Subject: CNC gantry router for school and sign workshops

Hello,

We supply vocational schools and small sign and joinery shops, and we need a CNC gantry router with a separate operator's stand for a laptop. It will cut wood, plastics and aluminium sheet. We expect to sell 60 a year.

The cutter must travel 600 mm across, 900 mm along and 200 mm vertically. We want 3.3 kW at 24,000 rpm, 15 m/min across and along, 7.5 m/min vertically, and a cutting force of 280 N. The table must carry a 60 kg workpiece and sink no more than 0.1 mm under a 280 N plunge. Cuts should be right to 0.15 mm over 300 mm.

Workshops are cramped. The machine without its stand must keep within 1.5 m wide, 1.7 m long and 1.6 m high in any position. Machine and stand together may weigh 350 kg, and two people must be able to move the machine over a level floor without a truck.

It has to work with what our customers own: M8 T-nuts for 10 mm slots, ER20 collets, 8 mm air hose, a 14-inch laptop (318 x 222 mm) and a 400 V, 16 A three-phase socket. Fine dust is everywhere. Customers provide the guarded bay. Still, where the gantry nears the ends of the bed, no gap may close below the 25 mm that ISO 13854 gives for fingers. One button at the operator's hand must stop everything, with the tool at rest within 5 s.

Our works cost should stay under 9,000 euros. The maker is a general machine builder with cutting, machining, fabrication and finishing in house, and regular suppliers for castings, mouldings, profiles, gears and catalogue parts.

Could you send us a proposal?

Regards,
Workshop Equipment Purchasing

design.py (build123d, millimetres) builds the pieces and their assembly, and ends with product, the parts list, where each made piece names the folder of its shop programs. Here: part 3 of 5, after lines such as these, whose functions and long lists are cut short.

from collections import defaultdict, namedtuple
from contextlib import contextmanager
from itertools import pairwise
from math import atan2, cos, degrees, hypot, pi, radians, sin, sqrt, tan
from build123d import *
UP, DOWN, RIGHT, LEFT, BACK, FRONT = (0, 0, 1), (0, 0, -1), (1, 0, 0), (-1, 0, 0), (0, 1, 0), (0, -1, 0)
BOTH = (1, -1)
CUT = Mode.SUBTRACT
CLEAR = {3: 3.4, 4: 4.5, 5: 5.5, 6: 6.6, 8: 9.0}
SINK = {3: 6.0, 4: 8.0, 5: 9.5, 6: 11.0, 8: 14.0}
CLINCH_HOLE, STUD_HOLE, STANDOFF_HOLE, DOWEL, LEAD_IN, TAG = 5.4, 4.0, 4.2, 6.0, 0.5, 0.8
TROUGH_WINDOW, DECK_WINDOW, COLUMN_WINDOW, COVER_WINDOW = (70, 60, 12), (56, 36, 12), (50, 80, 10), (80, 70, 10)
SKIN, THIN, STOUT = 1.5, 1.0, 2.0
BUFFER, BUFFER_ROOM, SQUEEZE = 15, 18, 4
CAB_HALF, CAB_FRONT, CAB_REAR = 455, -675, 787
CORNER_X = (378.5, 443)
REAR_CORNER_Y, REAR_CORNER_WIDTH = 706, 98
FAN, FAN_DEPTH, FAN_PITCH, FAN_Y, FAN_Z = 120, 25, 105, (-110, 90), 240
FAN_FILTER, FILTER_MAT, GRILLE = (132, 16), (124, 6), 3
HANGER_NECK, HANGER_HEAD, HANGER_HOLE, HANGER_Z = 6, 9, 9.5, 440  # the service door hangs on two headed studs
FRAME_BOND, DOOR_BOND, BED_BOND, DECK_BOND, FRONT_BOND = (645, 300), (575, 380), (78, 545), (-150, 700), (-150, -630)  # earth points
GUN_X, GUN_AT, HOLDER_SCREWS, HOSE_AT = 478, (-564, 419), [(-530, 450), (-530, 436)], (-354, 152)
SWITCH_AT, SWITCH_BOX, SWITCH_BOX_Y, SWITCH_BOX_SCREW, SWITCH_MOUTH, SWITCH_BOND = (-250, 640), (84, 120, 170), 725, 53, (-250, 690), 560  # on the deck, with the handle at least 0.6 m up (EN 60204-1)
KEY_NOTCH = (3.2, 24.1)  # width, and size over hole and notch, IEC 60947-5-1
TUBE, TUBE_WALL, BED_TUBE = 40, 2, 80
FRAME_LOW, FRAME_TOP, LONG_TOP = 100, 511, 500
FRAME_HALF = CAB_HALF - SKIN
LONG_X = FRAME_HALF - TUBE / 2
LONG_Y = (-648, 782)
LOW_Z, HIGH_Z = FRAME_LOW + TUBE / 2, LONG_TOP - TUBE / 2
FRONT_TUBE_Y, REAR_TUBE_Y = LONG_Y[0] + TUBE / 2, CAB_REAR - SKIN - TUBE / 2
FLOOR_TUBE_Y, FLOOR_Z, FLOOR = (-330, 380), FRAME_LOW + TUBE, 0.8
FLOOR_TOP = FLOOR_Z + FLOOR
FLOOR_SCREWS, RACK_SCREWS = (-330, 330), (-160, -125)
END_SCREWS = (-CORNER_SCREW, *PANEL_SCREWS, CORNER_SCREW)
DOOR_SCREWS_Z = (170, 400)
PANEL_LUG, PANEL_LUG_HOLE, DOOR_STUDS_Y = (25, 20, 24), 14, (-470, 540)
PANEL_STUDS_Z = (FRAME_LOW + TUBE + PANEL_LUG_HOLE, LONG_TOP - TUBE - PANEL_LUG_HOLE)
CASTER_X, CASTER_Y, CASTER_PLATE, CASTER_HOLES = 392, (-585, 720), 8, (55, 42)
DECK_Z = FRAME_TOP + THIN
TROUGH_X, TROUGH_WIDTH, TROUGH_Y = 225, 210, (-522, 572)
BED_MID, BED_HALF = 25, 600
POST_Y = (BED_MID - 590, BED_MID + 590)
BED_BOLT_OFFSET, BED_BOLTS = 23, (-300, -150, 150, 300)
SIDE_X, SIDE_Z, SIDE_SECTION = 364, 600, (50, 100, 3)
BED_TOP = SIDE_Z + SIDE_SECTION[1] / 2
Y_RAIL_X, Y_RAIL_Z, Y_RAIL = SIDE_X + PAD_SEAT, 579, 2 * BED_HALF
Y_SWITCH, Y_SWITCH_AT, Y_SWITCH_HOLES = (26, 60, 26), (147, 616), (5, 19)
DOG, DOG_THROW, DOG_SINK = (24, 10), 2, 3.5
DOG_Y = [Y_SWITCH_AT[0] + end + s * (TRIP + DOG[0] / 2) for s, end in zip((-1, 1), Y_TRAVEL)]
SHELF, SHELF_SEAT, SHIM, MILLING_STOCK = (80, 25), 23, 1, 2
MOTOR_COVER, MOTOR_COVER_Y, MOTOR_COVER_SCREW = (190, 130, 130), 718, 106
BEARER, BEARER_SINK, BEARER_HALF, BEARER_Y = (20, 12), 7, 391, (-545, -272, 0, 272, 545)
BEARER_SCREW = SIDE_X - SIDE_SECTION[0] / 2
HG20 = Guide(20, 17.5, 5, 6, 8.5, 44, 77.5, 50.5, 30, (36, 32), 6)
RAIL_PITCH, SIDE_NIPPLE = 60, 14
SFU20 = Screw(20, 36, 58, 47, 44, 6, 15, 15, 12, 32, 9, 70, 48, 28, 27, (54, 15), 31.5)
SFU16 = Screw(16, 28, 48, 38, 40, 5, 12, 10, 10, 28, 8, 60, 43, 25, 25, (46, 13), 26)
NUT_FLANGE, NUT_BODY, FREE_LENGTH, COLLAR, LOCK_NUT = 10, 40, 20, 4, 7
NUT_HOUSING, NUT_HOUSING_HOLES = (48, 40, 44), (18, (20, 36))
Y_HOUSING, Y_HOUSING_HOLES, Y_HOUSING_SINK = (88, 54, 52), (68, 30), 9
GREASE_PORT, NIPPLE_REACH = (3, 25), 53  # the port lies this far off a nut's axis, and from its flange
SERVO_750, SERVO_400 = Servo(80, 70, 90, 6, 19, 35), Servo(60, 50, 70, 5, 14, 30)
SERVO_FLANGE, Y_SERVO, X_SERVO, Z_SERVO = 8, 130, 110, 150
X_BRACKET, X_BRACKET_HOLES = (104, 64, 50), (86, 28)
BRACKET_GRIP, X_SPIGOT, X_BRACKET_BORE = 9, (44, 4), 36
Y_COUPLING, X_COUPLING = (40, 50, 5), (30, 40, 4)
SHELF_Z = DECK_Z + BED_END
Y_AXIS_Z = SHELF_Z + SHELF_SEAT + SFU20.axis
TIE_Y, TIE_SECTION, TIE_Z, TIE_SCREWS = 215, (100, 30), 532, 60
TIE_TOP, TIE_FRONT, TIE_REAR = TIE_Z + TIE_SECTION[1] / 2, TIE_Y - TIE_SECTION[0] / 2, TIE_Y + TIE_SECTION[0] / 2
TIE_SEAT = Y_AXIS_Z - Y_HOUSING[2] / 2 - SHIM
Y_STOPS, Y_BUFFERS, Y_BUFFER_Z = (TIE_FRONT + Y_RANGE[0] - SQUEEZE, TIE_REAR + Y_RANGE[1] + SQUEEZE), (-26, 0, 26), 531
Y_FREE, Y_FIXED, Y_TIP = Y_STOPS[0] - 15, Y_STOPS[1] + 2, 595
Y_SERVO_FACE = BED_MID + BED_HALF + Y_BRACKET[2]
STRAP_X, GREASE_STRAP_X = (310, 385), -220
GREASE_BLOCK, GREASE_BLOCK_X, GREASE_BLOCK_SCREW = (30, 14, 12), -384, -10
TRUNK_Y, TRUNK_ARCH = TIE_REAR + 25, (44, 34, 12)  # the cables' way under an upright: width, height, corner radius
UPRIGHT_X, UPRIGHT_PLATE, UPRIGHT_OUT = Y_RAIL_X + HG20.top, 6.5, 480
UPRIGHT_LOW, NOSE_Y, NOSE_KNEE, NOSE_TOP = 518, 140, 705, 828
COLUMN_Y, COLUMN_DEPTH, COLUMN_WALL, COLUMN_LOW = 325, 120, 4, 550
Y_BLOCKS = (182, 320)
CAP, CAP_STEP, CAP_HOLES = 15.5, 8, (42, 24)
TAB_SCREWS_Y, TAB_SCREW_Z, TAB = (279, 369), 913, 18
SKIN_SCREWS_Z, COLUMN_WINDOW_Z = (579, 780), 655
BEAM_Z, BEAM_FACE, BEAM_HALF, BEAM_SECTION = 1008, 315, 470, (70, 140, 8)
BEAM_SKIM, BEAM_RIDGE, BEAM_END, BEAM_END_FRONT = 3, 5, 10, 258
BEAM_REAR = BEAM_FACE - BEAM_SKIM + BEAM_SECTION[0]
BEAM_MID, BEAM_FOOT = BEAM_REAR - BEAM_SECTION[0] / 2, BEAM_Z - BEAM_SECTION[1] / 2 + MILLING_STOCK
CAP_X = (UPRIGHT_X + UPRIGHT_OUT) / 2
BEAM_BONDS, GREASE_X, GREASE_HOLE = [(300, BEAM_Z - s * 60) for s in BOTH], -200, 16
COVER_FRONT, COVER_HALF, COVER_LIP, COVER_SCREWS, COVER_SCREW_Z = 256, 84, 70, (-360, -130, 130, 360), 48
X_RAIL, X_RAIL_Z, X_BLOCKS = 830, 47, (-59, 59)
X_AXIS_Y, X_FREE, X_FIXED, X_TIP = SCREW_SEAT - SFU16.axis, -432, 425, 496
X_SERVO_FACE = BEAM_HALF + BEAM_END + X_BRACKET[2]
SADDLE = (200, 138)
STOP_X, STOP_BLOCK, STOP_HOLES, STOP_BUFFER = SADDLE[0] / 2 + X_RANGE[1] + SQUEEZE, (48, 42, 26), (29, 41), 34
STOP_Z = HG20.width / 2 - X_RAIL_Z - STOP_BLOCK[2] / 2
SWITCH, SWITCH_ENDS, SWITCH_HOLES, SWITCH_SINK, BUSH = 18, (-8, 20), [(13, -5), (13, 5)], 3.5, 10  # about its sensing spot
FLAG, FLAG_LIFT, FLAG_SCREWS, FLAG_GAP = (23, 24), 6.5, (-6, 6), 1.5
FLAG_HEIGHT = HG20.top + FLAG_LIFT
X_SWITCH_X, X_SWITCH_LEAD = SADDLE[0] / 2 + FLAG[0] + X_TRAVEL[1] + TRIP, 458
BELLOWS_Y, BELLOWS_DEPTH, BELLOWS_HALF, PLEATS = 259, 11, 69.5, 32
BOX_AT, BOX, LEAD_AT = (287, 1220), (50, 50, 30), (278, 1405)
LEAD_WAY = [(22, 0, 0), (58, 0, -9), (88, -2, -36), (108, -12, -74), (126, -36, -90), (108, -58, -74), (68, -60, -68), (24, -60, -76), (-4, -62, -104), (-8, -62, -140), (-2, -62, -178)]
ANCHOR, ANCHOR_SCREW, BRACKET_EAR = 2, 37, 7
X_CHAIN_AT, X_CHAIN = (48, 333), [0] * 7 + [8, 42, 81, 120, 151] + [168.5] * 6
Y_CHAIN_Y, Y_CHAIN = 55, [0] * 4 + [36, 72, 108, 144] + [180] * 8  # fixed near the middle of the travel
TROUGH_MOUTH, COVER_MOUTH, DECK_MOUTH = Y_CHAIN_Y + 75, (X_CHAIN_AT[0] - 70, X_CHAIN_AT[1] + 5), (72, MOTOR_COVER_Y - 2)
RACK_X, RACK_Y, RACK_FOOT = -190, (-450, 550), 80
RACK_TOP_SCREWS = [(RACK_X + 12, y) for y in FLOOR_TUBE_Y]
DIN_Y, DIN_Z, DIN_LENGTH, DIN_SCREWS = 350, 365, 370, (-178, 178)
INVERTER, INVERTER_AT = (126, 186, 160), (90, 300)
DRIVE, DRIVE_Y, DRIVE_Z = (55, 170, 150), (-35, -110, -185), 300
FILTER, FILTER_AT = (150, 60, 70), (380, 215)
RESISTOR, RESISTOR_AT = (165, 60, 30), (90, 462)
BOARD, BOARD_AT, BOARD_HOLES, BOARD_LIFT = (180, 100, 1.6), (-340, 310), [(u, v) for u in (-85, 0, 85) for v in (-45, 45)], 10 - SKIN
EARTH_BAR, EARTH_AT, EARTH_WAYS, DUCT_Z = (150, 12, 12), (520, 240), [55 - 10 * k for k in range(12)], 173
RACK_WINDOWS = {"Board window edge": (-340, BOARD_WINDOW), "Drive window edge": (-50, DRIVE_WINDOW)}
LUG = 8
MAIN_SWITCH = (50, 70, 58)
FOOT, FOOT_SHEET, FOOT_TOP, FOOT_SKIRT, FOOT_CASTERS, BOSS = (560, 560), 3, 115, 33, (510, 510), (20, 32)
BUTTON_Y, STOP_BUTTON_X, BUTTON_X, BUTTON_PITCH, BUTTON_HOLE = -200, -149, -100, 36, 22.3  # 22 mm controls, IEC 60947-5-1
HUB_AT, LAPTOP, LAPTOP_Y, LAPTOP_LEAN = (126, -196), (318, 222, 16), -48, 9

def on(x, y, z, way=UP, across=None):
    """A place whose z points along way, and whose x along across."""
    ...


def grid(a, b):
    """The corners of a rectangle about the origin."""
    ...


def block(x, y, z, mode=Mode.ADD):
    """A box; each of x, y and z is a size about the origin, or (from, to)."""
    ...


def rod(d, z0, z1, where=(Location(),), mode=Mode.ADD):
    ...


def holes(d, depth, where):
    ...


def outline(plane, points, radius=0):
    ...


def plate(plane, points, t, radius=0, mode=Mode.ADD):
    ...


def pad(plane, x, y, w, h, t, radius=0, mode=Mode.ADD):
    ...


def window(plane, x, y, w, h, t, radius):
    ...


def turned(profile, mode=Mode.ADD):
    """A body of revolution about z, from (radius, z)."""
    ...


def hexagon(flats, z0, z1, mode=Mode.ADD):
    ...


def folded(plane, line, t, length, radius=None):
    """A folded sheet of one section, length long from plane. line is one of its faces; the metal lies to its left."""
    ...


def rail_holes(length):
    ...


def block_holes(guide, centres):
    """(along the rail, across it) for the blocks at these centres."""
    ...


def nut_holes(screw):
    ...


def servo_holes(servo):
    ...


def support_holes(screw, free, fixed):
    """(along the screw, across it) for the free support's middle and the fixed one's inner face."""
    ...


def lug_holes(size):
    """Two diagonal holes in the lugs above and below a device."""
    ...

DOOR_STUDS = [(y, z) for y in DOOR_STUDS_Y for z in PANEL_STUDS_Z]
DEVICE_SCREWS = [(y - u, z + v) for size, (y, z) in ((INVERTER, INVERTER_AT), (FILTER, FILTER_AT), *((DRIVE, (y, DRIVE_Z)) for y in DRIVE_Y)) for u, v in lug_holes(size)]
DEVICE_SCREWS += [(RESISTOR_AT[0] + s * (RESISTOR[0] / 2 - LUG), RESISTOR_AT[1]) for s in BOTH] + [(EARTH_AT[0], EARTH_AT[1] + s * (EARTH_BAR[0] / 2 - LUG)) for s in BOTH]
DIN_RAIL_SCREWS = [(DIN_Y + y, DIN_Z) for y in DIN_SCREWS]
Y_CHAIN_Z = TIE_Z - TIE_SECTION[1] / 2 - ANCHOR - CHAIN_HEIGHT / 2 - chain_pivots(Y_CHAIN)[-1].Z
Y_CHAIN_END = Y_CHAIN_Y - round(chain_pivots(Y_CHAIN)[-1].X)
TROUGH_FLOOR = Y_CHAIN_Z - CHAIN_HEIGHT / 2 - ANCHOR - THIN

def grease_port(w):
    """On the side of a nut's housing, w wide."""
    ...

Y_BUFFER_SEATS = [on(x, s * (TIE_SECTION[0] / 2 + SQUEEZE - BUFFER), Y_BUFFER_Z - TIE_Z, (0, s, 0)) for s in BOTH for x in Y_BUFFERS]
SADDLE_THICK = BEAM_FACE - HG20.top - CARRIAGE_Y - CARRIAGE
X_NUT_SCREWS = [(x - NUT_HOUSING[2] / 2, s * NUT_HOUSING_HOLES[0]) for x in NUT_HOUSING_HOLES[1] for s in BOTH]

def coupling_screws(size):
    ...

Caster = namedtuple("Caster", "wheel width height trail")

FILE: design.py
BIG_CASTER, SMALL_CASTER = Caster(70, 26, FRAME_LOW - CASTER_PLATE, 25), Caster(62, 22, FOOT_TOP - FOOT_SHEET - BOSS[1], 20)


def wheel_place(caster):
    return on(0, -caster.trail, caster.wheel / 2 - caster.height, RIGHT)


def make_caster_fork(caster):
    """Swivel, fork, axle and brake pedal; the big one has a plate, the small one a stem. Drawn braked, as one"""
    axle, half, trail = caster.wheel / 2 - caster.height, caster.width / 2 + 1, caster.trail
    with BuildPart() as part:
        if caster is BIG_CASTER:
            pad(Plane.XY.offset(-2.5), 0, 0, CASTER_HOLES[0] + 15, CASTER_HOLES[1] + 16, 2.5, 6)
            holes(CLEAR[6], 2.5, [on(x, y, 0) for x, y in grid(*CASTER_HOLES)])
        else:
            rod(10, 0, 16)
        rod(30, -5, 0)
        rod(2 * half + 14, -14, -4)
        cheek = 3 if caster is BIG_CASTER else 2
        for x in (half, -half - cheek):
            plate(Plane.YZ.offset(x), [(-trail - 8, axle - 7), (-trail + 6, axle - 9), (17, axle + 22), (17, -12), (-15, -12)], cheek, 4)
        rod(8, -half - 7, half + 7, [wheel_place(caster)])
        rod(13, half + 2, half + 6, [wheel_place(caster), wheel_place(caster) * Rot(180, 0, 0)])
        block(2 * half, (-trail - 24, -10), (-13, -10))
    return part.part


def make_caster_hub(caster):
    r, half = caster.wheel / 2 - 7, caster.width / 2
    side = [(4.05, half + 0.9), (9, half + 0.9), (10, half - 6), (r - 5, half - 6), (r - 3, half), (r, half)]
    with BuildPart() as part:
        turned(side + [(u, -v) for u, v in reversed(side)])
    return part.part


def make_caster_tyre(caster):
    r, half = caster.wheel / 2, caster.width / 2
    with BuildPart() as part:
        rod(2 * r, -half, half)
        fillet(part.edges().filter_by(GeomType.CIRCLE), 5)
        rod(2 * r - 14, -half, half, mode=CUT)
    return part.part


# ---------------------------------------------------------------- electrics, bought; backs lie on z = 0, y is up

def make_device(size, fins):
    """Inverter, servo drive or filter: heat sink, case, keypad and a terminal block at each end. The inverter's own fan isn't drawn"""
    w, h, depth = size
    with BuildPart() as part:
        pad(Plane.XY, 0, 0, w, h, depth, 3)
        pad(Plane.XY, 0, 0, w, h + 4 * LUG, 2, 3)
        holes(CLEAR[4], 2, [on(x, y, 2) for x, y in lug_holes(size)])
        if fins:
            with Locations((0, 0, 22)), GridLocations((w - 8) / fins, 0, fins, 1):
                Box(5, h, 32, mode=CUT)
            window(Plane.XY.offset(depth - 1), 0, h / 2 - 30, 0.7 * w, 34, 1, 2)
            block(0.6 * w, (-h / 2 + 15, 10), (depth, depth + 10))
        block(w - 10, h + 7, (depth - 45 if not fins else 50, depth - 8))
    return part.part


def make_din_rail():
    """EN 60715, 35 x 7.5."""
    with BuildPart() as part:
        folded(Plane.YZ.offset(-DIN_LENGTH / 2), [(-17.5, 6.5), (-13.5, 6.5), (-13.5, 0), (13.5, 0), (13.5, 6.5), (17.5, 6.5)], 1, DIN_LENGTH, 0.8)
        holes(CLEAR[4], 1, [on(x, 0, 1) for x in DIN_SCREWS])
    return part.part


def make_din_device(w, h, depth, poles):
    """A module whose sprung foot snaps on the rail, with a screw terminal for each pole above and below."""
    with BuildPart() as part:
        block(w, h, (2, depth - 18))
        block(w, 45, (2, depth))
        block(w, 35, (6.5, 7.5), CUT)
        block(w, 34, (2, 6.5), CUT)
        holes(5, 4, [on((k + 0.5) * w / poles - w / 2, s * (h / 2 - 9), depth - 18) for k in range(poles) for s in BOTH])
        block(0.6 * w, (-4, 6), (depth, depth + 5))
    return part.part


def make_fan():
    with BuildPart() as part:
        pad(Plane.XY, 0, 0, FAN, FAN, FAN_DEPTH, 6)
        rod(FAN - 4, 0, FAN_DEPTH, mode=CUT)
        holes(CLEAR[4], FAN_DEPTH, [on(x, y, FAN_DEPTH) for x, y in grid(FAN_PITCH, FAN_PITCH)])
        rod(44, 2, FAN_DEPTH)
        with Locations((0, 0, FAN_DEPTH - 1.5)), PolarLocations(39, 4, start_angle=45):
            Box(40, 5, 3)
        with Locations((0, 0, 11)), PolarLocations(36, 7):
            Box(36, 22, 1.5, rotation=(35, 0, 0))
    return part.part


def make_fan_filter():
    """The frame, outside the door, with a guard behind the mat and threads for the fan's screws."""
    (w, depth), (mat, t) = FAN_FILTER, FILTER_MAT
    with BuildPart() as part:
        pad(Plane.XY, 0, 0, w, w, depth, 6)
        window(Plane.XY.offset(depth - t), 0, 0, mat, mat, t, 3)
        rod(FAN - 4, 0, depth, mode=CUT)
        holes(4, depth - t, [on(x, y, 0, DOWN) for x, y in grid(FAN_PITCH, FAN_PITCH)])
        with Locations((0, 0, depth - t - 1)), GridLocations(0, 10, 1, 11):
            Box(FAN, 2, 2)
    return part.part


def make_filter_mat():
    with BuildPart() as part:
        pad(Plane.XY, 0, 0, FILTER_MAT[0], *FILTER_MAT, 3)
    return part.part


def make_filter_grille():
    """It clips off by hand for a new mat; the clips aren't drawn"""
    with BuildPart() as part:
        pad(Plane.XY, 0, 0, FAN_FILTER[0], FAN_FILTER[0], GRILLE, 6)
        with GridLocations(0, 11, 1, 11):
            Box(FAN - 4, 8, 2 * GRILLE, mode=CUT)
    return part.part


def make_braking_resistor():
    """Aluminium-clad and ribbed, with a foot at each end."""
    length, w, depth = RESISTOR
    with BuildPart() as part:
        pad(Plane.XY, 0, 0, length, w, 2, 3)
        block(length - 4 * LUG, w, (0, depth))
        with Locations((0, 0, depth)), GridLocations(0, 10, 1, 5):
            Box(length, 4, 4, mode=CUT)
        holes(CLEAR[4], 2, [on(s * (length / 2 - LUG), 0, 2) for s in BOTH])
    return part.part


def make_earth_bar():
    """A screw terminal for each lead; its feet bond the bare plate."""
    length, w, depth = EARTH_BAR
    with BuildPart() as part:
        pad(Plane.XY, 0, 0, w, length, 2, 2)
        block(w, length - 4 * LUG, (0, depth))
        holes(CLEAR[4], 2, [on(0, s * (length / 2 - LUG), 2) for s in BOTH])
        holes(4.5, w - 3, [on(-w / 2, y, depth / 2, LEFT) for y in EARTH_WAYS])
        rod(6, 0, 3, [on(0, y, depth) for y in EARTH_WAYS])
    return part.part


def make_mains_inlet():
    """IEC 60309 appliance inlet, 16 A, five poles."""
    with BuildPart() as part:
        pad(Plane.XY, 0, 0, 75, 75, 5, 6)
        rod(55, -25, 0)
        rod(63, 5, 45)
        rod(57, 8, 45, mode=CUT)
        with Locations((0, 0, 24)), PolarLocations(13, 5):
            Cylinder(2.5, 32)
        holes(CLEAR[4], 5, [on(x, y, 5) for x, y in grid(60, 60)])
    return part.part


def control(head):
    """A 22 mm control in a panel at z = 0, with its contact block behind."""
    turned([(0, -42), (9.5, -42), (9.5, -14), (11, -14), (11, 0), *head])


def make_button():
    with BuildPart() as part:
        control([(14.5, 0), (14.5, 3), (12.5, 7), (10.5, 7), (10.5, 9), (9, 10), (0, 10)])
    return part.part


def make_stop_button():
    with BuildPart() as part:
        control([(14.5, 0), (14.5, 5), (9, 7), (9, 13), (16, 19), (16.5, 25), (13, 28), (0, 29)])
    return part.part

def make_main_switch():
    """For centre mounting in a 22 mm hole, from behind; a lug in the hole's notch keeps it from turning."""
    w, h, depth = MAIN_SWITCH
    with BuildPart() as part:
        pad(Plane.XY.offset(-SKIN - depth), 0, 0, w, h, depth, 3)
        rod(22, -SKIN, 8)
        block(KEY_NOTCH[0] - 0.2, (BUTTON_HOLE / 2 - KEY_NOTCH[1] + 0.2, 0), (-SKIN, 0))
    return part.part


def make_switch_handle():
    """Its ring nut holds the main switch in the panel."""
    with BuildPart() as part:
        rod(52, 0, 12)
        rod(22, 0, 9, mode=CUT)
        block(10, 46, (12, 30))
    return part.part


def make_gland():
    with BuildPart() as part:
        hexagon(24, 0, 5)
        turned([(0, -10), (10, -10), (10, 5), (11.5, 5), (11.5, 20), (8, 26), (0, 26)])
        rod(10, -10, 26, mode=CUT)
    return part.part


def make_air_fitting():
    """Bulkhead union, push-in on both sides, for 8 mm hose."""
    with BuildPart() as part:
        hexagon(17, 0, 6)
        rod(14, -14, 0)
        rod(13.2, 6, 16)
        rod(8, -14, 16, mode=CUT)
    return part.part


def make_grommet(hole, wall, bore):
    """Without a bore it is a blanking plug."""
    r = hole / 2
    with BuildPart() as part:
        turned([(bore / 2, -wall - 3), (r - 0.5, -wall - 3), (r + 1, -wall), (r, -wall), (r, 0), (r + 2, 0), (r + 2, 2), (bore / 2, 2)])
    return part.part


def make_window_edge(size, wall):
    """Rubber channel, cut to length and pushed on round a cable window; drawn as a closed ring"""
    length, width, radius = size
    with BuildPart() as part:
        for lap, low, high in ((3, 0, 1.5), (0, -wall, 0), (1, -wall - 1.5, -wall)):
            pad(Plane.XY.offset(low), 0, 0, length + 2 * lap, width + 2 * lap, high - low, radius + lap)
        window(Plane.XY.offset(-wall - 1.5), 0, 0, length - 4, width - 4, wall + 3, radius - 2)
    return part.part


def make_arch_edge():
    """Rubber channel, cut to length and bonded in the right upright's cable arch; about the arch's sill."""
    (width, height, radius), t, lap, lip = TRUNK_ARCH, UPRIGHT_PLATE, 2, 1.5
    with BuildPart() as part:
        for more, x, length in ((lap, -lip, lip), (0, 0, t), (lap, t, lip)):
            pad(Plane.YZ.offset(x), 0, 0, width + 2 * more, 2 * (height + more), length, radius + more)
        window(Plane.YZ.offset(-lip), 0, 0, width - 4, 2 * height - 4, t + 2 * lip, radius - 2)
        split(bisect_by=Plane.XY)
    return part.part


def make_trough_seal():
    """A slit rubber cup in the trough's window, which closes round each cable and keeps chips out of the cabinet; the slits aren't drawn"""
    (length, width, radius), depth = TROUGH_WINDOW, 32
    with BuildPart() as part:
        for lap, low, high in ((3, 0, 1.5), (0, -depth, 0), (1, -THIN - 1.5, -THIN)):
            pad(Plane.XY.offset(low), 0, 0, length + 2 * lap, width + 2 * lap, high - low, radius + lap)
        window(Plane.XY.offset(4 - depth), 0, 0, length - 4, width - 4, depth, radius - 2)
        for d, u, v in LANES.values():
            holes(d + 0.2, 4, [on(u, v, 4 - depth)])
    return part.part


def make_strap_mount():
    """Cables are strapped to it, along the tie and in the hood; the straps aren't drawn"""
    with BuildPart() as part:
        block(16, 10, (0, 7))
        block(9, 10, (2, 7), CUT)
        block(16, 5, (3, 5), CUT)
        holes(CLEAR[4], 2, [on(0, 0, 2)])
    return part.part


def make_junction_box():
    w, h, depth = BOX
    with BuildPart() as part:
        pad(Plane.XY, 0, 0, w, h, depth, 4)
        holes(CLEAR[4], depth, [on(s * 18, s * 18, depth) for s in BOTH])
        holes(SINK[4], depth - 4, [on(s * 18, s * 18, depth) for s in BOTH])
        rod(12, depth, depth + 10)
        rod(5, 0, 1, [on(-w / 2, y, depth / 3, LEFT) for y in (-8, 10)])  # two signal lamps
    return part.part


def make_sensor_lead():
    """A stiff moulded lead with an M12 plug, and the coupler that hangs on it."""
    hang = Plane(LEAD_WAY[-1], x_dir=BACK, z_dir=(-1, 0, 6))
    with BuildPart() as part:
        with BuildLine():
            Spline(*LEAD_WAY, tangents=(RIGHT, -hang.z_dir))
        with BuildSketch(Plane.YZ.offset(LEAD_WAY[0][0])):
            Circle(4)
        sweep()
        rod(16, 0, LEAD_WAY[0][0] + 1, [on(0, 0, 0, RIGHT)])
        rod(12, 0, 10, [on(0, 0, 0, RIGHT)], CUT)
        rim = [(0, 2), (8, 2), (10, -10), (17, -12), (19, -18), (19, -50), (21, -52), (21, -86), (17, -88), (17, -70), (0, -70)]
        revolve(outline(Plane(hang.origin, x_dir=BACK, z_dir=-hang.y_dir), rim), Axis(hang.origin, hang.z_dir))
        with Locations(hang):
            block(10, (-17, -24), (-42, -22))
        with Locations(Location(hang) * Pos(0, 0, -69)), PolarLocations(21, 12):
            Box(2, 3, 28)  # grip ribs
    return part.part


def make_emblem_lamp():
    with BuildPart() as part:
        rod(76, 0, 12)
    return part.part


def make_usb_hub():
    with BuildPart() as part:
        pad(Plane.XY, 0, 0, 50, 26, 13, 3)
    return part.part


def make_laptop_base():
    w, depth, t = LAPTOP
    with BuildPart() as part:
        pad(Plane.XY, 0, 0, w, depth, t, 10)
        window(Plane.XY.offset(t - 1), 0, 38, 282, 114, 1, 3)
        window(Plane.XY.offset(t - 0.5), 0, -66, 120, 72, 0.5, 3)
        block(w - 70, (depth / 2 - 6, depth / 2), (t, t + 4))
    return part.part


def make_laptop_keys():
    with BuildPart() as part:
        pad(Plane.XY, 0, 0, 281, 113, 0.8, 3)
        with Locations((0, 0, 1.3)), GridLocations(20, 18.5, 14, 6):
            Box(17, 15.5, 1)
    return part.part


LAPTOP_LID = 202


def make_laptop_lid():
    with BuildPart() as part:
        pad(Plane.XY, 0, LAPTOP_LID / 2, LAPTOP[0], LAPTOP_LID, 5, 9)
        window(Plane.XY.offset(4), 0, LAPTOP_LID / 2, LAPTOP[0] - 8, LAPTOP_LID - 8, 1, 5)
    return part.part


def make_laptop_screen():
    with BuildPart() as part:
        pad(Plane.XY.offset(4), 0, LAPTOP_LID / 2, LAPTOP[0] - 8.2, LAPTOP_LID - 8.2, 1, 5)
    return part.part


# ---------------------------------------------------------------- blow gun, bought; about the root of its nozzle, x across

NOZZLE_WAY, NOZZLE_D, NOZZLE = Vector(0, -sin(radians(30)), cos(radians(30))), 7, 84
NOZZLE_TIP, JAW = (9, 16), (NOZZLE_D - 0.3, 0.3, 12)  # the jaw's free bore, wall and width
JAW_MOUTH, JAW_FLARE = NOZZLE_D - 0.6, (4, 2)  # the gap between its lips; their length and spread
CLIP_AT = NOZZLE_WAY * (NOZZLE - NOZZLE_TIP[1] - JAW[2] / 2)


def make_blow_gun():
    with BuildPart() as part:
        plate(Plane.YZ.offset(-10), [(-14, -9), (6, 4), (32, -8), (43, -34), (24, -48), (22, -112), (2, -112), (1, -50), (-14, -36)], 20, 4)
        plate(Plane.YZ.offset(-6), [(-10, -10), (-27, -20), (-43, -70), (-46, -96), (-57, -108), (-49, -113), (-36, -98), (-31, -66), (-18, -40), (-6, -38)], 12, 3)
        rod(10, -129, -110, [on(0, 12, 0)])
        rod(7, 0, 14, [on(0, 30, -13, (0, 1, 1))])
        rod(9, -11, 11, [on(0, 14, -34, RIGHT)])  # the valve's plug
        rod(5, -11, 11, [on(0, -6, -20, RIGHT)])  # the trigger's pin
        rod(NOZZLE_D, -8, 8, [on(0, 0, 0, NOZZLE_WAY)], CUT)
    return part.part


def make_gun_nozzle():
    with BuildPart() as part:
        rod(NOZZLE_D, -8, NOZZLE)
        rod(NOZZLE_TIP[0], NOZZLE - NOZZLE_TIP[1], NOZZLE)
        rod(4, -8, NOZZLE, mode=CUT)
    return part.part


def make_gun_holder():
    """A plate with a sprung jaw, flared at its mouth. The jaw grips the nozzle, and the nozzle's tip rests on it."""
    back, jaw, (bore, wall, width) = CAB_HALF - GUN_X, on(*CLIP_AT, NOZZLE_WAY, RIGHT), JAW
    mouth, (length, spread) = JAW_MOUTH / 2, JAW_FLARE
    root = sqrt((bore / 2) ** 2 - mouth ** 2)
    lip, edge = [(root, mouth), (root + length, mouth + spread)], Plane(jaw).offset(-width / 2)
    with BuildPart() as part:
        plate(Plane.YZ.offset(back), [(-36, 34), (22, 22), (26, 9), (48, 9), (48, 50), (24, 50), (24, 61), (-36, 61)], SKIN, 2)
        with Locations(jaw):
            block((back + 1, -bore / 2), 1.2, width)
        rod(bore + 2 * wall, -width / 2, width / 2, [jaw])
        rod(bore, -width / 2, width / 2, [jaw], CUT)
        plate(edge, [(u, -v) for u, v in lip] + lip[::-1], width, mode=CUT)
        for s in BOTH:
            plate(edge, ([(u, s * v) for u, v in lip] + [(u, s * (v + wall)) for u, v in lip[::-1]])[::s], width)
        holes(CLEAR[4], SKIN, [on(back + SKIN, y - GUN_AT[0], z - GUN_AT[1], RIGHT) for y, z in HOLDER_SCREWS])
    return part.part


# ---------------------------------------------------------------- assembly: every copy's place, body and way in

places, bodies, joins, order = defaultdict(list), defaultdict(list), [], []
benches = [order]


def copies(piece, body, where):
    names = [f"{piece}-{len(places[piece]) + k + 1}" for k in range(len(where))]
    places[piece] += where
    bodies[body] += names
    return names


def step(names, way, travel, **more):
    benches[-1].append({"put": names, "from": list(way), "travel": travel, **more} if way else {"put": names, **more})
    return names


def put(piece, body, where, way=None, travel=0, **more):
    return step(copies(piece, body, where), way, travel, **more)


def unit(parts, way=None, travel=0, **more):
    """The parts of one bought unit, which go in together."""
    return step([name for piece, body, place in parts for name in copies(piece, body, [place])], way, travel, **more)


def drive(piece, body, where, travel):
    """Fasteners, each along its own axis. Screws with a short grip come with a locking patch; other screws and nuts go in with medium thread locker."""
    by_way = defaultdict(list)
    names = copies(piece, body, where)
    for name, place in zip(names, where):
        by_way[tuple(round(v, 3) + 0.0 for v in place.z_axis.direction)].append(name)
    for way, some in by_way.items():
        step(some, way, abs(travel)) if travel > 0 else step(some, [-v for v in way], -travel)
    return names


def cap_screws(d, length, body, where, sunk=0):
    return drive(f"Cap screw M{d}x{length}", body, where, length + sunk + 10)


def button_screws(d, length, body, where):
    return drive(f"Button screw M{d}x{length}", body, where, length + 5)


def join(how, first, second):
    joins.extend([a, b, how] for a in first for b in second)


def pressed(piece, sheet, body, where, travel):
    """Spring pins, and self-clinching nuts and studs. These lock by the sheet that flows into their groove, and go in before it is coated"""
    join("press", drive(piece, body, where, travel), sheet)


def rivet_nuts(d, tube, where):
    join("crimp", drive(f"Rivet nut M{d}", "frame", where, 20), [tube])


def earth_stud(sheet, place, body="frame", t=SKIN, stud="Stud M4x8"):
    """A flush stud on bare metal, with its ring terminal and nut."""
    pressed(stud, sheet, body, [place], -12)
    drive("Earth tag", body, [place * Pos(0, 0, t)], 10)
    drive("Nut M4", body, [place * Pos(0, 0, t + TAG)], 10)


def earth_screw(body, place):
    drive("Earth tag", body, [place], 10)
    button_screws(4, 8, body, [place * Pos(0, 0, TAG)])


@contextmanager
def aside(name, way=None, travel=0, **more):
    """What is put inside is built as a group, which then goes in as one."""
    benches.append([])
    yield
    steps = benches.pop()
    benches[-1].append({"group": name, "steps": steps})
    step(["@" + name], way, travel, **more)


def build_base():
    long_y, cross_z = sum(LONG_Y) / 2, FRAME_TOP - TUBE / 2
    low = put("Long tube", "frame", [Pos(s * LONG_X, long_y, LOW_Z) for s in BOTH])
    ends = put("End tube", "frame", [on(0, FRONT_TUBE_Y, LOW_Z, DOWN, RIGHT), on(0, REAR_TUBE_Y, LOW_Z, BACK, RIGHT)], UP, 50)
    joists = put("Floor tube", "frame", [Pos(0, y, LOW_Z) for y in FLOOR_TUBE_Y], UP, 50)
    join("weld", ends + joists, low)
    posts = put("Post", "frame", [Pos(s * LONG_X, y, (LOW_Z + HIGH_Z) / 2) for s in BOTH for y in POST_Y], UP, 50)
    high = put("Long tube", "frame", [Pos(s * LONG_X, long_y, HIGH_Z) for s in BOTH], UP, 50)
    cross = put("Bed tube", "frame", [Pos(0, y, cross_z) * Rot(0, 0, 180 * k) for k, y in enumerate(POST_Y)], UP, 60)
    ends = ends + put("End tube", "frame", [on(0, REAR_TUBE_Y, cross_z, BACK, RIGHT)], UP, 60)
    join("weld", cross + ends[2:], high)
    spots = [Pos(s * CASTER_X, y, FRAME_LOW - CASTER_PLATE) * Rot(0, 0, 90 - 90 * s) for s in BOTH for y in CASTER_Y]
    pads = put("Caster plate", "frame", spots, DOWN, 20)
    for k, (s, side) in enumerate(zip(BOTH, ("right", "left"))):
        join("weld", posts[2 * k:2 * k + 2], [low[k], high[k]])
        join("weld", pads[2 * k:2 * k + 2], [low[k]])
        for rail_tube, z, way in ((low[k], FLOOR_Z, UP), (high[k], LONG_TOP - TUBE, DOWN)):
            lugs = [on(s * FRAME_HALF, y, z, way, (s, 0, 0)) for y in (REAR_CORNER_Y, *(DOOR_STUDS_Y if s > 0 else ()))]
            join("weld", put("Panel lug", "frame", lugs, way, 20), [rail_tube])
        join("weld", put(f"Side panel {side}", "frame", [Pos(s * CAB_HALF, 0, 0)], (s, 0, 0), 40), [low[k], high[k]])  # stitch welds, inside

    for end, (y, z, way) in zip(ends, ((FRONT_TUBE_Y, FRAME_LOW, DOWN), (CAB_REAR - SKIN, LOW_Z, BACK), (CAB_REAR - SKIN, cross_z, BACK))):
        rivet_nuts(4, end, [on(x, y, z, way) for x in END_SCREWS])
    for k, (s, side) in enumerate(zip(BOTH, ("right", "left"))):
        rivet_nuts(4, joists[k], [on(x, FLOOR_TUBE_Y[k], FLOOR_Z) for x in FLOOR_SCREWS + RACK_SCREWS])
        rivet_nuts(4, cross[k], [on(x, POST_Y[k] - s * BED_BOLT_OFFSET, FRAME_TOP) for x in END_SCREWS])
        rivet_nuts(8, cross[k], [on(x, POST_Y[k] + s * BED_BOLT_OFFSET, FRAME_TOP) for x in BED_BOLTS])
        rivet_nuts(4, posts[2 + k], [on(-FRAME_HALF, POST_Y[k], z, LEFT) for z in (*DOOR_SCREWS_Z, HANGER_Z)])
        earth_stud([f"Side panel {side}-1"], on(s * CAB_HALF, *FRAME_BOND, (-s, 0, 0)))
    put("Floor", "frame", [Pos(0, 0, FLOOR_Z)], FRONT, 1450)
    button_screws(4, 12, "frame", [on(x, y, FLOOR_TOP) for x in FLOOR_SCREWS for y in FLOOR_TUBE_Y])
    with aside("front panel", FRONT, 120):
        earth_stud(put("Front panel", "frame", [Pos(0, CAB_FRONT, 0)]), on(*FRONT_BOND, FRAME_TOP + SKIN, DOWN), stud="Front stud M4x8")
    put("Front corner right", "frame", [Pos(CORNER_X[0], CAB_FRONT, 0)], FRONT, 150)
    put("Front corner left", "frame", [Pos(-CORNER_X[0], CAB_FRONT, 0)], FRONT, 150)
    button_screws(4, 12, "frame", [on(x, POST_Y[0] - BED_BOLT_OFFSET, FRAME_TOP + SKIN) for x in END_SCREWS] + [on(x, FRONT_TUBE_Y, FRAME_LOW - SKIN, DOWN) for x in END_SCREWS])
    for s in BOTH:
        with aside(f"rear corner {s}", (s, 0, 0), 70):
            corner = put("Rear corner", "frame", [Pos(s * CAB_HALF, REAR_CORNER_Y, 0) * Rot(0, 0, 90 + 90 * s)])
            pressed("Corner stud M4x8", corner, "frame", [on(s * CAB_HALF, REAR_CORNER_Y, z, (-s, 0, 0)) for z in PANEL_STUDS_Z], -12)
        drive("Nut M4", "frame", [on(s * (FRAME_HALF - STOUT), REAR_CORNER_Y, z, (-s, 0, 0)) for z in PANEL_STUDS_Z], 15)
    for s in BOTH:
        for y in CASTER_Y:
            caster("Caster", BIG_CASTER, Pos(s * CASTER_X, y, BIG_CASTER.height))
    cap_screws(6, 10, "frame", [on(s * CASTER_X + u, y + v, BIG_CASTER.height - 2.5, DOWN) for s in BOTH for y in CASTER_Y for u, v in grid(*CASTER_HOLES)])


def caster(name, size, place):
    unit([(f"{name} fork", "frame", place), (f"{name} hub", "frame", place * wheel_place(size)), (f"{name} tyre", "frame", place * wheel_place(size))], DOWN, 30)


def panel_mount(piece, nut, place):
    """A part that goes through a panel, and its nut behind."""
    drive(piece, "frame", [place], 50)
    drive(nut, "frame", [place * Pos(0, 0, -SKIN) * Rot(180, 0, 0)], 50)


def build_side_door():
    with aside("side door", RIGHT, 70):
        door = put("Side door", "frame", [Pos(FRAME_HALF, 0, 0)])
        pressed("Stud M4x8", door, "frame", [on(CAB_HALF, y, z, LEFT) for y, z in DOOR_STUDS], -12)
        join("weld", put("Vent plate", "frame", [Pos(CAB_HALF, 0, 0)], RIGHT, 20), door)  # spot welds
        earth_stud(door, on(CAB_HALF, *DOOR_BOND, LEFT))
        put("Gun holder", "frame", [Pos(GUN_X, *GUN_AT)], RIGHT, 20)
        button_screws(4, 8, "frame", [on(CAB_HALF + SKIN, y, z, RIGHT) for y, z in HOLDER_SCREWS])
        drive("Nut M4", "frame", [on(FRAME_HALF, y, z, LEFT) for y, z in HOLDER_SCREWS], 15)
        panel_mount("Air fitting", "Air fitting nut", on(CAB_HALF, *HOSE_AT, RIGHT))
    drive("Nut M4", "frame", [on(FRAME_HALF - STOUT, y, z, LEFT) for y, z in DOOR_STUDS], 15)


def on_rack(y, z, lift=0):
    return on(RACK_X - lift, y, z, LEFT, FRONT)


# Place along the rail, width, height, depth and poles
DIN_DEVICES = {"Terminal block": (500, 36, 60, 60, 5), "Power breaker": (453, 54, 86, 75, 3), "Control breaker": (406, 36, 86, 75, 2),
               "Contactor": (361, 45, 80, 90, 5), "Safety relay": (264, 45, 96, 115, 6), "Power supply": (211, 40, 120, 115, 4)}
SECOND_CONTACTOR = -47


def build_electrics():
    with aside("electrical plate", UP, 400):
        rack = put("Electrical plate", "frame", [Pos(RACK_X, 0, FLOOR_TOP)])
        pressed("Clinch nut M4", rack, "frame", [on(RACK_X + SKIN, y, z, RIGHT) for y, z in DEVICE_SCREWS + DIN_RAIL_SCREWS] + [on(x, y, FRAME_TOP - SKIN, DOWN) for x, y in RACK_TOP_SCREWS], 10)
        for name, (y, _) in RACK_WINDOWS.items():
            drive(name, "frame", [on_rack(y, DUCT_Z)], 10)
        corners = [(BOARD_AT[0] + u, BOARD_AT[1] + v) for u, v in BOARD_HOLES]
        pressed("Standoff M3x10", rack, "frame", [on_rack(y, z, -SKIN) for y, z in corners], -15)
        put("Motion board", "frame", [on_rack(*BOARD_AT, BOARD_LIFT)], LEFT, 20)
        button_screws(3, 6, "frame", [on_rack(y, z, BOARD_LIFT + BOARD[2]) for y, z in corners])
        put("Inverter", "frame", [on_rack(*INVERTER_AT)], LEFT, 30)
        put("Braking resistor", "frame", [on_rack(*RESISTOR_AT)], LEFT, 30)
        put("Mains filter", "frame", [on_rack(*FILTER_AT)], LEFT, 30)
        put("Earth bar", "frame", [on_rack(*EARTH_AT)], LEFT, 30)
        put("Servo drive 750 W", "frame", [on_rack(DRIVE_Y[0], DRIVE_Z)], LEFT, 30)
        put("Servo drive 400 W", "frame", [on_rack(y, DRIVE_Z) for y in DRIVE_Y[1:]], LEFT, 30)
        button_screws(4, 6, "frame", [on_rack(y, z, 2) for y, z in DEVICE_SCREWS])
        rail = put("DIN rail", "frame", [on_rack(DIN_Y, DIN_Z)], LEFT, 20)
        button_screws(4, 6, "frame", [on_rack(y, z, 1) for y, z in DIN_RAIL_SCREWS])
        for name, (y, *size) in DIN_DEVICES.items():
            ys = (y, y + SECOND_CONTACTOR) if name == "Contactor" else (y,)
            join("snap", put(name, "frame", [on_rack(y, DIN_Z) for y in ys], LEFT, 30), rail)
    button_screws(4, 12, "frame", [on(x, y, FLOOR_TOP + SKIN) for x in RACK_SCREWS for y in FLOOR_TUBE_Y])


def anchor(body, place, way):
    name = put("Chain anchor", body, [place], way, 40)
    button_screws(4, 6, body, [place * Pos(0, s * ANCHOR_SCREW, ANCHOR) for s in BOTH])
    return name


def build_deck():
    with aside("deck", UP, 220):
        deck = put("Deck", "frame", [Pos(0, 0, DECK_Z)])
        trough = put("Chain trough", "frame", [Pos(TROUGH_X, 0, TROUGH_FLOOR)], DOWN, 30)
        join("weld", trough, deck)  # spot welds
        for s, y in zip((-1, 1), TROUGH_Y):
            join("weld", put("Trough end", "frame", [Pos(TROUGH_X, y + s * THIN / 2, TROUGH_FLOOR)], (0, s, 0), 20), trough)
        pressed("Clinch nut M4", deck, "frame", [on(s * MOTOR_COVER_SCREW, MOTOR_COVER_Y, FRAME_TOP, DOWN) for s in BOTH] + [on(SWITCH_AT[0] + s * SWITCH_BOX_SCREW, SWITCH_BOX_Y, FRAME_TOP, DOWN) for s in BOTH], 10)
        pressed("Clinch nut M4", trough, "frame", [on(TROUGH_X + s * ANCHOR_SCREW, Y_CHAIN_Y, TROUGH_FLOOR, DOWN) for s in BOTH], 10)
        earth_stud(deck, on(*DECK_BOND, DECK_Z, DOWN), t=THIN)
        drive("Trough seal", "frame", [Pos(TROUGH_X, TROUGH_MOUTH, TROUGH_FLOOR + THIN)], 210)
        drive("Deck window edge", "frame", [on(*DECK_MOUTH, DECK_Z, UP, BACK), on(*SWITCH_MOUTH, DECK_Z, UP, RIGHT)], 10)
    button_screws(4, 12, "frame", [on(x, POST_Y[1] + BED_BOLT_OFFSET, DECK_Z) for x in END_SCREWS])
    button_screws(4, 6, "frame", [on(x, y, DECK_Z) for x, y in RACK_TOP_SCREWS])
    fixed = anchor("frame", on(TROUGH_X, Y_CHAIN_Y, TROUGH_FLOOR + THIN, UP, FRONT), UP)
    links = put("Y chain", "frame", [on(TROUGH_X, Y_CHAIN_Y, Y_CHAIN_Z, UP, FRONT)], UP, 180)
    join("clamp", links, fixed + put("Chain bracket", "gantry", [on(TROUGH_X, Y_CHAIN_END, TIE_TOP - TIE_SECTION[1], DOWN, FRONT)], UP, 40))


def rail(name, guide, length, body, place, way):
    put(name, body, [place], way, 30)
    cap_screws(guide.screw, 16 if guide is HG20 else 20, body, [place * Pos(x, 0, guide.height - guide.sink) for x in rail_holes(length)], guide.sink)


def blocks(name, body, seats, travel, turns=(180, 0)):
    """Guide blocks, run on from the rail's end and turned so that a grease gun reaches their nipples."""
    return [put(name, body, [seat * Rot(0, 0, turn)], seat.x_axis.direction, travel)[0] for seat, turn in zip(seats, turns)]


def build_bed():
    """Rail seats, bearing seats, the servo's pad and the table's pads are milled in one set-up of the welded bed."""
    with aside("bed", UP, 100):
        sides = put("Bed side right", "frame", [Pos(BEARER_SCREW, BED_MID, SIDE_Z)]) + put("Bed side left", "frame", [Pos(-BEARER_SCREW, BED_MID, SIDE_Z)], LEFT, 50)
        for s, name, shelf, stop in zip((-1, 1), ("Bed end", "Bed rear end"), ("Front shelf", "Bearing shelf"), Y_STOPS):
            end = put(name, "frame", [Pos(0, BED_MID + s * BED_HALF, DECK_Z) * Rot(0, 0, 90 + 90 * s)], (0, s, 0), 70)
            join("weld", end, sides + put(shelf, "frame", [Pos(0, stop, SHELF_Z)], UP, 140))
        join("weld", put("Y motor bracket", "frame", [on(0, Y_SERVO_FACE, Y_AXIS_Z, BACK, LEFT)], BACK, 30), end)
        for side, s in zip(sides, BOTH):
            join("weld", put("Rail pad", "frame", [on(s * SIDE_X, BED_MID, Y_RAIL_Z, (s, 0, 0), (0, s, 0))], (s, 0, 0), 60), [side])
            join("weld", put("Table pad", "frame", [Pos(s * BEARER_SCREW, y, BED_TOP) for y in BEARER_Y], UP, 20), [side])
        rivet_nuts(6, sides[0], [on(SIDE_X, y, Y_SWITCH_AT[1] - DOG_THROW, RIGHT) for y in DOG_Y])
        earth_screw("frame", on(BED_BOND[0], BED_MID + BED_HALF, BED_BOND[1], BACK))
    cap_screws(8, 25, "frame", [on(x, y + s * BED_BOLT_OFFSET, SHELF_Z) for x in BED_BOLTS for y, s in zip(POST_Y, BOTH)])
    dogs = [on(SIDE_X, y, Y_SWITCH_AT[1], RIGHT, BACK) for y in DOG_Y]
    drive("Y dog", "frame", dogs, 20)
    button_screws(6, 20, "frame", [dog * Pos(0, -DOG_THROW, DOG[1] - DOG_SINK) for dog in dogs])
    for s in BOTH:
        rail("Y rail", HG20, Y_RAIL, "frame", on(s * Y_RAIL_X, BED_MID, Y_RAIL_Z, (s, 0, 0), BACK), (s, 0, 0))
        blocks("Y guide block", "gantry", [on(s * Y_RAIL_X, y, Y_RAIL_Z, (s, 0, 0), BACK) for y in Y_BLOCKS], 520)


def build_uprights():
    with aside("cross tie", RIGHT, 850):
        tie = Pos(0, TIE_Y, TIE_Z)
        put("Cross tie", "gantry", [tie])
        drive("Buffer", "gantry", [tie * seat for seat in Y_BUFFER_SEATS], 25)
        nipple_block = on(GREASE_BLOCK_X, TIE_FRONT, TIE_Z, FRONT, RIGHT)
        drive("Grease block", "gantry", [nipple_block], 10)
        cap_screws(4, 20, "gantry", [nipple_block * Pos(GREASE_BLOCK_SCREW, 0, GREASE_BLOCK[2])])
        mounts = [on(x, TIE_REAR, TIE_Z, BACK, RIGHT) for x in STRAP_X] + [on(GREASE_STRAP_X, TIE_FRONT, TIE_Z, FRONT, RIGHT)]
        drive("Strap mount", "gantry", mounts, 10)
        button_screws(4, 10, "gantry", [mount * Pos(0, 0, 2) for mount in mounts])
    cap_screws(4, 35, "gantry", [on(TROUGH_X + s * ANCHOR_SCREW, Y_CHAIN_END, TIE_TOP) for s in BOTH])
    for s, side in zip(BOTH, ("right", "left")):
        way = (s, 0, 0)
        with aside(f"upright {side}", way, 60):
            web = put(f"Upright plate {side}", "gantry", [Pos(s * UPRIGHT_X, COLUMN_Y, Y_RAIL_Z)])
            column = put("Upright column", "gantry", [Pos(s * (UPRIGHT_X + UPRIGHT_PLATE), COLUMN_Y, Y_RAIL_Z) * Rot(0, 0, 90 - 90 * s)], way, 30)
            join("weld", web, column)
            join("weld", put("Upright cap", "gantry", [Pos(s * CAP_X, COLUMN_Y, BEAM_FOOT)], UP, 30), web + column)
            if s > 0:
                put("Y switch", "gantry", [Pos(UPRIGHT_X, *Y_SWITCH_AT)], LEFT, 35)
                cap_screws(4, 12, "gantry", [on(UPRIGHT_X + UPRIGHT_PLATE, Y_SWITCH_AT[0] + y, Y_SWITCH_AT[1], RIGHT) for y in Y_SWITCH_HOLES])
                drive("Column window edge", "gantry", [on(UPRIGHT_OUT, COLUMN_Y, COLUMN_WINDOW_Z, RIGHT, BACK)], 10)
                join("glue", put("Arch edge", "gantry", [Pos(UPRIGHT_X, TRUNK_Y, UPRIGHT_LOW)], DOWN, 40), web)  # polychloroprene contact adhesive
        face = s * (UPRIGHT_X + UPRIGHT_PLATE)
        cap_screws(5, 12, "gantry", [on(face, y, Y_RAIL_Z + z, way) for y, z in block_holes(HG20, Y_BLOCKS)], 75)
        cap_screws(8, 20, "gantry", [on(face, TIE_Y + k * TIE_SCREWS / 2, TIE_Z, way) for k in BOTH])
        pressed("Spring pin 6x20", ["Cross tie-1"], "gantry", [on(face - s * 20, TIE_Y, TIE_Z, way)], 30)


def ball_screw(axis, screw, fixed_body, moving_body, spine, free, nut, housing, way=None, travel=0, **more):
    """Screw, nut, housing and both supports, built aside. spine: the fixed support's place; free: from there to the free one."""
    size, turning = screw.d, f"{axis} screw"
    ahead, back = spine.z_axis.direction, -spine.z_axis.direction
    with aside(f"{axis} screw", way, travel, **more):
        shaft, _ = unit([(f"{axis} ball screw", turning, spine), (f"{axis} ball nut", moving_body, nut)])
        put(housing, moving_body, [nut], -nut.z_axis.direction, 560)
        cap_screws(screw.bolt, 20, moving_body, [nut * Pos(x, y, NUT_FLANGE) for x, y in nut_holes(screw)])
        unit([(f"Fixed support {size}", fixed_body, spine), (f"Fixed bearing {size}", turning, spine)], ahead, 110)
        put(f"Lock nut {size}", turning, [spine * Pos(0, 0, screw.fixed_length + COLLAR)], ahead, 60)
        _, bearing = unit([(f"Free support {size}", fixed_body, spine * Pos(0, 0, free)), (f"Free bearing {size}", turning, spine * Pos(0, 0, free))], back, 30)
        join("press", [bearing], [shaft])
        join("snap", put(f"Circlip {size}", turning, [spine * Pos(0, 0, free - screw.bearing_width / 2)], back, 20), [shaft])
    seats = [spine * on(x, screw.seat_height - screw.axis, z, BACK) for z, x in support_holes(screw, free, 0)]
    cap_screws(6, 45 if screw is SFU20 else 35, fixed_body, seats, 7)


def servo(axis, size, body, turning, place, screw_length):
    """Comes in from behind its flange."""
    unit([(f"{axis} servo", body, place), (f"{axis} servo rotor", turning, place)], -place.z_axis.direction, 60)
    cap_screws(size.screw, screw_length, body, [place * on(x, y, -SERVO_FLANGE, DOWN) for x, y in servo_holes(size)])


def coupling(axis, motor, face, size, gap):
    """On a screw's end; face is the place of the servo's flange."""
    middle = face * Pos(0, 0, -motor.reach - gap)
    with aside(f"{axis} coupling", face.z_axis.direction, 70):
        hub = put(f"{axis} coupling", f"{axis} screw", [middle])
        cap_screws(size[2], 16 if motor is SERVO_750 else 12, f"{axis} screw", [middle * seat for seat in coupling_screws(size)], 10)
    join("clamp", hub, [f"{axis} ball screw-1", f"{axis} servo rotor-1"])


def shim_and_nipple(body, nut):
    """On the nut housing of X or Z."""
    drive("Nipple extension", body, [nut * grease_port(NUT_HOUSING[0])], 15)
    drive("Nut shim", body, [nut * on(0, -NUT_HOUSING[1] / 2, 0, FRONT, LEFT)], 10)


Y_NUT = on(0, TIE_Y - Y_HOUSING[1] / 2, Y_AXIS_Z, FRONT, RIGHT)


def build_y_drive():
    put("Y nut shim", "gantry", [Pos(0, TIE_Y, TIE_SEAT)], UP, 120)
    ball_screw("Y", SFU20, "frame", "gantry", on(0, Y_FIXED, Y_AXIS_Z, BACK, LEFT), Y_FREE - Y_FIXED, Y_NUT, "Y nut housing", UP, 140)
    cap_screws(8, 60, "gantry", [on(x, TIE_Y + y, Y_AXIS_Z + Y_HOUSING[2] / 2 - Y_HOUSING_SINK) for x, y in grid(*Y_HOUSING_HOLES)], Y_HOUSING_SINK)
    drive("Grease union", "gantry", [Y_NUT * grease_port(Y_HOUSING[0])], 15)
    coupling("Y", SERVO_750, on(0, Y_SERVO_FACE, Y_AXIS_Z, BACK, LEFT), Y_COUPLING, 4)
    servo("Y", SERVO_750, "frame", "Y screw", on(0, Y_SERVO_FACE, Y_AXIS_Z, FRONT, RIGHT), 20)


def on_beam(x, z, lift=0, across=RIGHT):
    return on(x, BEAM_FACE - lift, BEAM_Z + z, FRONT, across)

def build_beam():
    with aside("beam", UP, 60):
        beam = put("Beam", "gantry", [Pos(0, BEAM_FACE, BEAM_Z)])
        for s in BOTH:
            join("weld", put("Beam end", "gantry", [on(s * (BEAM_HALF + BEAM_END), X_AXIS_Y, BEAM_Z, (s, 0, 0), BACK)], (s, 0, 0), 20), beam)
        for bond in BEAM_BONDS:
            earth_screw("gantry", on(BEAM_HALF + BEAM_END, *bond, RIGHT))
        drive("Beam window edge", "gantry", [Pos(COVER_MOUTH[0], BEAM_MID, BEAM_Z + BEAM_SECTION[1] / 2)], 15)
    cap_screws(8, 20, "gantry", [on(s * CAP_X + x, BEAM_MID + y, BEAM_FOOT - MILLING_STOCK + BEAM_SECTION[2]) for s in BOTH for x, y in grid(*CAP_HOLES)], BEAM_SECTION[1])
    for k, s in enumerate(BOTH):
        pressed("Spring pin 6x20", [f"Upright cap-{k + 1}"], "gantry", [on(s * CAP_X, BEAM_MID, BEAM_FOOT - 14)], 170)
    for s in BOTH:
        place = on_beam(0, s * X_RAIL_Z)
        with aside(f"X guide {s}", FRONT, 80):
            put("X rail", "gantry", [place])
            pair = blocks("X guide block", "carriage", [on_beam(x, s * X_RAIL_Z) for x in X_BLOCKS], 520, [90 - 90 * s] * 2)
        for k in BOTH:
            seats = [place * Pos(x, 0, HG20.height - HG20.sink) for x in rail_holes(X_RAIL) if k * x > 0]
            put("Cap screw M5x16", "gantry", seats, FRONT, 40, aside=dict.fromkeys(pair, [-k * 120, 0, 0]))
    nut, face = on(-NUT_HOUSING[2] / 2, X_AXIS_Y, BEAM_Z, LEFT, UP), on(X_SERVO_FACE, X_AXIS_Y, BEAM_Z, RIGHT, UP)
    ball_screw("X", SFU16, "gantry", "carriage", on(X_FIXED, X_AXIS_Y, BEAM_Z, RIGHT, UP), X_FREE - X_FIXED, nut, "Nut housing", path=[[-27, 0, 0], [0, -90, 0]])
    shim_and_nipple("carriage", nut)
    coupling("X", SERVO_400, face, X_COUPLING, 2)
    put("X motor bracket", "gantry", [face], RIGHT, 70)
    cap_screws(6, 16, "gantry", [face * Pos(x, y, BRACKET_GRIP - X_BRACKET[2]) for x, y in grid(*X_BRACKET_HOLES)], X_BRACKET[2])
    servo("X", SERVO_400, "gantry", "X screw", on(X_SERVO_FACE, X_AXIS_Y, BEAM_Z, LEFT, BACK), 16)
    for s in BOTH:
        stop = on_beam(s * STOP_X, STOP_Z, 0, (s, 0, 0))
        put("Stop block", "gantry", [stop], FRONT, 70)
        cap_screws(5, 40, "gantry", [stop * Pos(x, 0, STOP_BLOCK[1] - 7) for x in STOP_HOLES], 7)
        drive("Buffer", "gantry", [stop * on(BUFFER - SQUEEZE, 0, STOP_BUFFER, LEFT)], 25)
        limit_switch("gantry", on_beam(s * X_SWITCH_X, X_RAIL_Z, 0, (s, 0, 0)))
        drive("Beam grommet", "gantry", [on_beam(s * X_SWITCH_LEAD, X_RAIL_Z)], 20)
    put("Saddle", "carriage", [on_beam(0, 0, HG20.top)], FRONT, 50)
    cap_screws(5, 20, "carriage", [on_beam(x, z, HG20.top + SADDLE_THICK - 6) for x, z in X_NUT_SCREWS], 6)
    for s in BOTH:
        switch_flag("carriage", on_beam(s * SADDLE[0] / 2, X_RAIL_Z, FLAG_HEIGHT, (s, 0, 0)))
    for k, x in enumerate((SADDLE[0] / 2, -BEAM_HALF)):
        join("glue", put("Bellows", "gantry", [Pos(x, BELLOWS_Y, BEAM_Z)], FRONT, 30), ["Saddle-1", f"Beam end-{k + 1}"])
    with aside("beam top cover", UP, 60):
        cover = put("Beam top cover", "gantry", [Pos(0, BEAM_FACE, BEAM_Z)])
        pressed("Clinch nut M4", cover, "gantry", [on(X_CHAIN_AT[0], X_CHAIN_AT[1] + s * ANCHOR_SCREW, BEAM_Z + COVER_HALF - SKIN, DOWN) for s in BOTH], 10)
        drive("Cover window edge", "gantry", [Pos(*COVER_MOUTH, BEAM_Z + COVER_HALF)], 10)
    put("Beam bottom cover", "gantry", [Pos(0, BEAM_FACE, BEAM_Z) * Rot(0, 180, 0)], DOWN, 60)
    drive("Blanking plug", "gantry", [on(s * GREASE_X, BEAM_FACE - SIDE_NIPPLE, BEAM_Z + s * COVER_HALF, (0, 0, s)) for s in BOTH] + [on(GREASE_X, X_AXIS_Y + GREASE_PORT[0], BEAM_Z - COVER_HALF, DOWN)], 10)
    drive("Bright screw M4x8", "gantry", [on(s * (UPRIGHT_X - SKIN), y, TAB_SCREW_Z, (-s, 0, 0)) for s in BOTH for y in TAB_SCREWS_Y], 15)
    button_screws(5, 8, "gantry", [on(x, BEAM_REAR + SKIN, BEAM_Z + s * COVER_SCREW_Z, BACK) for x in COVER_SCREWS for s in BOTH])
    anchor("gantry", Pos(*X_CHAIN_AT, BEAM_Z + COVER_HALF), UP)


def limit_switch(body, place):
    put("Limit switch", body, [place], place.z_axis.direction, 70)
    cap_screws(3, 20, body, [place * Pos(x, y, SWITCH - SWITCH_SINK) for x, y in SWITCH_HOLES], SWITCH_SINK)


def switch_flag(body, place):
    put("Switch flag", body, [place], FRONT, 50)
    button_screws(4, 8, body, [place * on(SKIN, y, 0, RIGHT) for y in FLAG_SCREWS])


def on_head(x, y, z, across=RIGHT):
    return on(x, y, z, FRONT, across)
